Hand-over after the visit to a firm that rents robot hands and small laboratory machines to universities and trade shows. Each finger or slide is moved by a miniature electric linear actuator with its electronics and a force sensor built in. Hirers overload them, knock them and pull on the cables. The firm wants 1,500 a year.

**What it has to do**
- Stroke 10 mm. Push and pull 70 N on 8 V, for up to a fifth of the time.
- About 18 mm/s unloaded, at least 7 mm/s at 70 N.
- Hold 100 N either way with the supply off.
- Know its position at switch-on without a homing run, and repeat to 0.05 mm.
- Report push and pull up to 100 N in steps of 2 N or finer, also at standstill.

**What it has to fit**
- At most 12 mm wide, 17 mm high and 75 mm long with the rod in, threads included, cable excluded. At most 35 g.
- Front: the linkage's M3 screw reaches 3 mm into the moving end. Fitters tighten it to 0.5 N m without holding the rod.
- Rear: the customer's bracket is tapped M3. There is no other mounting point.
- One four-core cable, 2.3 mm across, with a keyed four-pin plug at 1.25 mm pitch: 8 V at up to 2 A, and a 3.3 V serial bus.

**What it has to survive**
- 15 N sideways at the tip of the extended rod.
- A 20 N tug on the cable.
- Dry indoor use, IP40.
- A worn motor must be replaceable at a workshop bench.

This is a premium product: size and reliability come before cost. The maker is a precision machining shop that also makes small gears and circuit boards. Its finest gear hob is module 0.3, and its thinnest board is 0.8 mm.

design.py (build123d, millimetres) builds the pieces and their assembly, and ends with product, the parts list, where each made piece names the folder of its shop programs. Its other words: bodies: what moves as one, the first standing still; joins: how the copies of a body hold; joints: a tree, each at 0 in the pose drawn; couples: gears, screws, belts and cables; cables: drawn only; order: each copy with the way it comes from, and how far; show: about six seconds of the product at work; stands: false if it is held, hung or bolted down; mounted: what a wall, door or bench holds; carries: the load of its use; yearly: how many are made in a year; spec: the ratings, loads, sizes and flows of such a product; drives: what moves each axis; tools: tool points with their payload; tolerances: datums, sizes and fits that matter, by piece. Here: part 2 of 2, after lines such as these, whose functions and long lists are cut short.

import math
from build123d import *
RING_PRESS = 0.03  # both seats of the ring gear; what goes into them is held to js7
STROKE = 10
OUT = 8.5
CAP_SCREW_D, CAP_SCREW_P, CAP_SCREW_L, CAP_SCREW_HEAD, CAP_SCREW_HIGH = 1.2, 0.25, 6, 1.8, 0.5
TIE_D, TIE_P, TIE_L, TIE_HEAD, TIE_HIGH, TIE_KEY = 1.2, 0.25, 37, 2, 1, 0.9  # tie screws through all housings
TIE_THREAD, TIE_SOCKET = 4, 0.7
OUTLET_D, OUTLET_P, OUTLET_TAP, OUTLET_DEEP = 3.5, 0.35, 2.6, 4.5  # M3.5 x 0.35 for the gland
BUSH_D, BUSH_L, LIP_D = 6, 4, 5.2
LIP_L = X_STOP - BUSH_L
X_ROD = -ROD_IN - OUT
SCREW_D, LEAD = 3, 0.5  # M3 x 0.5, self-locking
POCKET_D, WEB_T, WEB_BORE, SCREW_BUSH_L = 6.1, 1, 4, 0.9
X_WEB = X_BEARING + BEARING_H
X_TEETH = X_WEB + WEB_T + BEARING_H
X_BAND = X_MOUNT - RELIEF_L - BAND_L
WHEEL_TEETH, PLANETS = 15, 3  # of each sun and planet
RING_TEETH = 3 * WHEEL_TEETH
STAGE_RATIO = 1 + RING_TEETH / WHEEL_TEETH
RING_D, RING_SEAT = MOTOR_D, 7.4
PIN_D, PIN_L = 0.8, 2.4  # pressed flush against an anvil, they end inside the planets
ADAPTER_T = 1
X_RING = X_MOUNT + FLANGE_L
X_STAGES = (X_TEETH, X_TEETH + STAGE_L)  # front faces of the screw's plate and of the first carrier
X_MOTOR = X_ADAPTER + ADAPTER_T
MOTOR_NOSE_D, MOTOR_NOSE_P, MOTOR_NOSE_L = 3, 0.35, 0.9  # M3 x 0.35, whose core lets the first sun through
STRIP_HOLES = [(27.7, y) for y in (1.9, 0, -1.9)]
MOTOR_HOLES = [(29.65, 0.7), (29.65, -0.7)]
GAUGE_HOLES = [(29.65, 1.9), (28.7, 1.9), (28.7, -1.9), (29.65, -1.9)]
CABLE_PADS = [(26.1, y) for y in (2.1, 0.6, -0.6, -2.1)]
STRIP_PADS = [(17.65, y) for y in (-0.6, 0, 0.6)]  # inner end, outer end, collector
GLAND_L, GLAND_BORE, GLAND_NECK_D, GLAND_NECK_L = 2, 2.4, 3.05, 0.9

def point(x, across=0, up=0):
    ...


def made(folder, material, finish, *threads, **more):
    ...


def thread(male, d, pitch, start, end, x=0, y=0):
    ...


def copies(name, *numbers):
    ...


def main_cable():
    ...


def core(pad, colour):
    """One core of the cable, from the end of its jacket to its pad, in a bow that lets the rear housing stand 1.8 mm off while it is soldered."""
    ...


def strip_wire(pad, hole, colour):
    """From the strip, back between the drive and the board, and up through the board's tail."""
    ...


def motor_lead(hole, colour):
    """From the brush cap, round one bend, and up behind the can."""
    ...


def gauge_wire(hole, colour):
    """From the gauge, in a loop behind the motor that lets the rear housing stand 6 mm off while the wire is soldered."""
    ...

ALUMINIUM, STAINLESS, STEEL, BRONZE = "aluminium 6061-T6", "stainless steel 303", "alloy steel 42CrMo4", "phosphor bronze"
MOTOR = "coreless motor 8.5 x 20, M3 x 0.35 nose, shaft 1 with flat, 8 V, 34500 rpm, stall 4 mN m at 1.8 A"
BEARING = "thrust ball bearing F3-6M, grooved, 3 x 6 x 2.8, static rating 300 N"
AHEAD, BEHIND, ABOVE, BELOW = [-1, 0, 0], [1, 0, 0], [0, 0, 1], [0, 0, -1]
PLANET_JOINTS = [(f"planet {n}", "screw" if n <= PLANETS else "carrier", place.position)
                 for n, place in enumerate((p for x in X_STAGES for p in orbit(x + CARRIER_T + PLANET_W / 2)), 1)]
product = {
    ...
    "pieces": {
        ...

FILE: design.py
        "Ring gear": made("ring_gear", STEEL, "steel"),
        "First carrier": made("first_carrier", STEEL, "steel"),
        "Planet": made("planet", BRONZE, "bronze"),
        "First sun": made("first_sun", "nickel silver", "nickel"),
        "Second sun": made("second_sun", "nickel silver", "nickel"),
        "Motor adapter": made("motor_adapter", STEEL, "steel", thread(False, MOTOR_NOSE_D, MOTOR_NOSE_P, 0, ADAPTER_T)),
        "Cable gland": made("cable_gland", STAINLESS, "stainless steel", thread(True, OUTLET_D, OUTLET_P, -GLAND_L, -GLAND_NECK_L)),
        "Driver board": made("driver_board", "FR4", "blue"),
        "Position strip": made("position_strip", "FR4", "green"),
        "Board insulator": made("board_insulator", "PET", "#c8862a plastic"),
        "Tie screw": made("tie_screw", "stainless steel 304", "stainless steel", thread(True, TIE_D, TIE_P, TIE_THREAD - TIE_L, -TIE_L)),
        "Motor can": {"bought": MOTOR, "material": "steel, nickel plated", "finish": "nickel", "grams": 5.47,
                      "threads": [thread(True, MOTOR_NOSE_D, MOTOR_NOSE_P, 0, -MOTOR_NOSE_L)]},
        "Motor shaft": {"bought": MOTOR, "material": "stainless steel", "finish": "steel", "grams": 0.18},
        "Bearing housing washer": {"bought": BEARING, "material": "bearing steel 100Cr6", "finish": "steel", "grams": 0.22},
        "Bearing shaft washer": {"bought": BEARING, "material": "bearing steel 100Cr6", "finish": "steel", "grams": 0.13},
        "Thrust washer": {"bought": "shim ring 3 x 6 x 0.1, steel, DIN 988", "material": "spring steel", "finish": "steel"},
        "Planet pin": {"bought": f"hardened dowel pin {PIN_D} m6 x {PIN_L}, length 0/-0.1, steel", "material": "bearing steel 100Cr6", "finish": "steel"},
        "Strain gauge": {"bought": "foil strain gauge, diaphragm full bridge 6.2, 1 kohm, 3.3 V", "material": "polyimide", "finish": "#8fcbe6 plastic", "grams": 0.01},
        "Carbon track": {"bought": "potentiometer element on foil: conductive-plastic track, linear, 10 kohm, printed silver-carbon collector, three tinned copper tabs",
                         "material": "polyimide with copper tabs", "finish": "black plastic", "grams": 0.005},
        "Cap screw": {"bought": "micro pan head screw M1.2 x 6, head 1.8 x 0.5, cross recess, black stainless", "material": "stainless steel 304", "finish": "blackened steel",
                      "grams": 0.06, "threads": [thread(True, CAP_SCREW_D, CAP_SCREW_P, 0, -CAP_SCREW_L)]},
        "Cable ferrule": {"bought": "crimp ferrule for a 2.3 mm cable, cord grip, tinned brass", "material": "brass C260", "finish": "tin", "grams": 0.03},
        "Plug": {"bought": "keyed plug, 4 pins at 1.25 mm, 2 A", "material": "PA6", "finish": "white plastic", "grams": 0.15},
    },
    "tolerances": {
        "Bearing housing": {"features": [{"at": [(RING_SEAT + RING_PRESS) / 2, 0, (X_RING + X_TEETH) / 2 - X_BAND], "size": "js7"}]},
        "Motor adapter": {"features": [{"at": [(RING_SEAT + RING_PRESS) / 2, 0, ADAPTER_T / 2], "size": "js7"}]},
    },
    "bodies": {
        "frame": ["Front housing-1"],
        "rod": ["Push rod-1", "Drive nut-1", "Slider-1", "Wiper-1"],
        "screw": ["Lead screw-1", "Retainer-1", *copies("Bearing shaft washer", 1, 2), *copies("Planet pin", 1, 2, 3)],
        "carrier": ["First carrier-1", "Second sun-1", *copies("Planet pin", 4, 5, 6)],
        "rotor": ["Motor shaft-1", "First sun-1"],
        **{name: [f"Planet-{n}"] for n, (name, _, _) in enumerate(PLANET_JOINTS, 1)},
    },
    "joins": [
        ["Rod bush-1", "Front cap-1", "glue"],  # retaining compound; the lip takes the thrust at the stop
        ["Slider-1", "Drive nut-1", "press"],
        ["Slider-1", "Wiper-1", "stake"],
        ["Screw bush-1", "Bearing housing-1", "press"],
        *[[pin, "Lead screw-1", "press"] for pin in copies("Planet pin", 1, 2, 3)],
        *[[pin, "First carrier-1", "press"] for pin in copies("Planet pin", 4, 5, 6)],
        ["Second sun-1", "First carrier-1", "press"],
        ["First sun-1", "Motor shaft-1", "glue"],  # the flat takes the torque, and no force goes into the motor
        ["Ring gear-1", "Bearing housing-1", "press"],
        ["Motor adapter-1", "Ring gear-1", "press"],
        ["Strain gauge-1", "Force element-1", "glue"],
        ["Force element-1", "Sensor cap-1", "glue"],  # the cap's seat takes the pull, the rear housing's wall the push
        ["Carbon track-1", "Position strip-1", "solder"],  # its back is adhesive, and its three tabs are soldered to the lands
        ["Position strip-1", "Front housing-1", "glue"],
        ["Board insulator-1", "Driver board-1", "glue"],
        # Thread locker, high strength
        ["Push rod-1", "Drive nut-1", "glue"],
        ["Retainer-1", "Lead screw-1", "glue"],
        ["Bearing housing-1", "Front housing-1", "glue"],
        # Thread locker, low strength, so that the motor can be changed
        ["Motor can-1", "Motor adapter-1", "glue"],
        *[[screw, "Front housing-1", "glue"] for name in ("Cap screw", "Tie screw") for screw in copies(name, 1, 2, 3, 4)],
    ],
    "joints": [
        {"name": "stroke", "type": "slide", "on": "frame", "moves": "rod", "at": point(LIP_L + BUSH_L / 2), "axis": AHEAD, "range": [-OUT, STROKE - OUT]},
        {"name": "screw", "type": "hinge", "on": "frame", "moves": "screw", "at": point(X_WEB + WEB_T / 2), "axis": BEHIND},
        {"name": "carrier", "type": "hinge", "on": "frame", "moves": "carrier", "at": point(X_STAGES[1]), "axis": BEHIND},
        {"name": "rotor", "type": "hinge", "on": "frame", "moves": "rotor", "at": point(X_MOTOR), "axis": BEHIND},
        *[{"name": name, "type": "hinge", "on": on, "moves": name, "at": list(at), "axis": BEHIND} for name, on, at in PLANET_JOINTS],
    ],
    "couples": [
        {"follows": "screw", "drive": "stroke", "ratio": 360 / LEAD, "between": ["Lead screw-1", "Drive nut-1"]},
        {"follows": "carrier", "drive": "screw", "ratio": STAGE_RATIO, "between": ["Second sun-1", "Planet-1"]},
        {"follows": "rotor", "drive": "carrier", "ratio": STAGE_RATIO, "between": ["First sun-1", "Planet-4"]},
        *[{"follows": name, "drive": on, "ratio": -RING_TEETH / WHEEL_TEETH, "between": [f"Planet-{n}", "Ring gear-1"]}
          for n, (name, on, _) in enumerate(PLANET_JOINTS, 1)],
    ],
    # 16:1 and a lead of 0.5 mm turn 34,500 rpm into 18 mm/s without load. At 16.5% efficiency in all, 70 N take 2.1 mN m and 0.95 A
    # at 8.5 mm/s, and 100 N take 3 mN m. The winding may lose 1 W on average, so 70 N are for a duty of 25%; holding takes no current.
    "drives": [{"joint": "stroke", "by": ["Motor can-1", "Motor shaft-1"], "rated": 70, "peak": 100, "speed": 18}],
    "tools": [{"on": "Push rod-1", "at": point(X_ROD), "payload_kg": 7}],
    "carries": [{"on": ["Push rod-1"], "newtons": 100, "way": BEHIND}],
    "stands": False,
    "mounted": ["Force element-1"],
    # Rail 8 V, 2 A peak: from the host by the plug and the red and black cores to J1. It feeds the H-bridge Q1 to Q4 and the regulator U1.
    # Rail 3.3 V, 15 mA: from U1 to the controller U2, both amplifiers, the position strip and the gauge bridge.
    # Motor, 1.8 A stalled: from the H-bridge by M1 and two leads; U3 reads its current across the shunt R1, and U2 limits it to 1.4 A, which give 100 N.
    # U2 lies over the can. It adds the winding's heat, summed from that current, to its own temperature, and stops the motor at 110 C.
    # Position strip, 10 kohm: three wires to J3, read by U2. Gauge bridge, 1 kohm: four wires to J2, amplified by U4.
    # Serial bus, 3.3 V: the yellow and blue cores to J1. There is no brake or stop button: the host cuts the 8 V, and the screw holds.
    "cables": [
        main_cable(),
        *[core(pad, f"{colour} plastic") for pad, colour in zip(CABLE_PADS, ("black", "yellow", "blue", "red"))],
        *[motor_lead(hole, f"{colour} plastic") for hole, colour in zip(MOTOR_HOLES, ("red", "blue"))],
        *[strip_wire(pad, hole, f"{colour} plastic") for pad, hole, colour in zip(STRIP_PADS, STRIP_HOLES, ("black", "red", "white"))],
        *[gauge_wire(hole, f"{colour} plastic") for hole, colour in zip(GAUGE_HOLES, ("green", "white", "black", "red"))],
    ],
    "order": [
        {"put": ["Front housing-1"]},
        {"group": "strip", "steps": [
            {"put": ["Position strip-1"]},
            {"put": ["Carbon track-1"], "from": BELOW, "travel": 3}]},
        {"put": ["@strip"], "path": [[0, 0, -0.2], [20, 0, 0]]},
        {"group": "screw", "steps": [
            {"put": ["Lead screw-1"]},
            {"put": copies("Planet pin", 1, 2, 3), "from": BEHIND, "travel": 4}]},
        {"group": "bearings", "steps": [
            {"put": ["Bearing housing-1"]},
            {"put": ["Screw bush-1"], "from": BEHIND, "travel": 6},
            {"put": ["Bearing housing washer-2", "Bearing shaft washer-2"], "from": BEHIND, "travel": 5},
            {"put": ["@screw"], "from": BEHIND, "travel": 24},
            {"put": ["Bearing housing washer-1", "Bearing shaft washer-1"], "from": AHEAD, "travel": 20},
            {"put": ["Retainer-1"], "from": AHEAD, "travel": 17}]},  # it is run over the screw's thread onto the collar
        {"put": ["@bearings"], "from": BEHIND, "travel": 22},  # screw, bearings and gears are greased
        {"put": ["Ring gear-1"], "from": BEHIND, "travel": 6},
        {"put": copies("Planet", 1, 2, 3), "from": BEHIND, "travel": 8},
        {"put": ["Thrust washer-1"], "from": BEHIND, "travel": 8},
        {"group": "first stage", "steps": [
            {"put": ["First carrier-1"]},
            {"put": copies("Planet pin", 4, 5, 6), "from": BEHIND, "travel": 4},
            {"put": ["Second sun-1"], "from": AHEAD, "travel": 4}]},
        {"put": ["@first stage"], "from": BEHIND, "travel": 8},
        {"put": copies("Planet", 4, 5, 6), "from": BEHIND, "travel": 6},
        {"put": ["Thrust washer-2"], "from": BEHIND, "travel": 4},
        {"put": ["Motor adapter-1"], "from": BEHIND, "travel": 4},
        {"group": "motor", "steps": [
            {"put": ["Motor can-1", "Motor shaft-1"]},
            {"put": ["First sun-1"], "from": AHEAD, "travel": 4}]},
        {"put": ["@motor"], "from": BEHIND, "travel": 6},
        {"group": "wiper", "steps": [
            {"put": ["Wiper-1"]},
            {"put": ["Slider-1"], "from": BELOW, "travel": 3}]},
        {"group": "rod", "steps": [
            {"put": ["Drive nut-1"]},
            {"put": ["Push rod-1"], "from": AHEAD, "travel": 6},
            {"put": ["@wiper"], "from": ABOVE, "travel": 3}]},
        {"put": ["@rod"], "from": AHEAD, "travel": 12},
        {"group": "cap", "steps": [
            {"put": ["Front cap-1"]},
            {"put": ["Rod bush-1"], "from": BEHIND, "travel": 6}]},
        {"put": ["@cap"], "from": AHEAD, "travel": 16},
        {"put": copies("Cap screw", 1, 2, 3, 4), "from": AHEAD, "travel": 18},
        {"put": ["Gear housing-1"], "from": BEHIND, "travel": 32},
        {"put": ["Motor housing-1"], "from": BEHIND, "travel": 24},
        {"group": "board", "steps": [
            {"put": ["Driver board-1"]},
            {"put": ["Board insulator-1"], "from": BELOW, "travel": 3}]},
        # The board slides into its grooves, and all leads are then soldered to its open tail: first the strip's and the motor's, then the
        # gauge's through the rear housing while it stands 6 mm off, then the cable's while it stands 1.8 mm off and the jacket lies at the
        # outlet's floor. The order doesn't list the wires
        {"put": ["@board"], "from": BEHIND, "travel": 32},
        {"put": ["Rear housing-1"], "from": BEHIND, "travel": 10},
        {"put": ["Cable ferrule-1"], "from": BEHIND, "travel": 5},
        {"put": ["Cable gland-1"], "from": BEHIND, "travel": 4},
        {"group": "sensor", "steps": [
            {"put": ["Force element-1"]},
            {"put": ["Strain gauge-1"], "from": AHEAD, "travel": 4},
            {"put": ["Sensor cap-1"], "from": BEHIND, "travel": 12}]},
        {"put": ["@sensor"], "from": BEHIND, "travel": 5},
        {"put": copies("Tie screw", 1, 2, 3, 4), "from": BEHIND, "travel": 44},
        {"put": ["Plug-1"], "from": ABOVE, "travel": 20},
    ],
    "show": [
        {"move": {"stroke": -OUT}, "seconds": 1.5},
        {"move": {"stroke": STROKE - OUT}, "seconds": 1.5},
        {"move": {"stroke": STROKE / 2 - OUT}, "seconds": 1.5},
        {"move": {"stroke": 0}, "seconds": 1.5},
    ],
    "spec": {"grams": 29, "volts": 8, "watts": 16, "ip": 40,
             "mates": [["Push rod-1", "M3"], ["Force element-1", "M3"]],
             "loads": [{"on": "Push rod-1", "newtons": 100, "way": way, "at": point(X_ROD)} for way in (AHEAD, BEHIND)]},
}
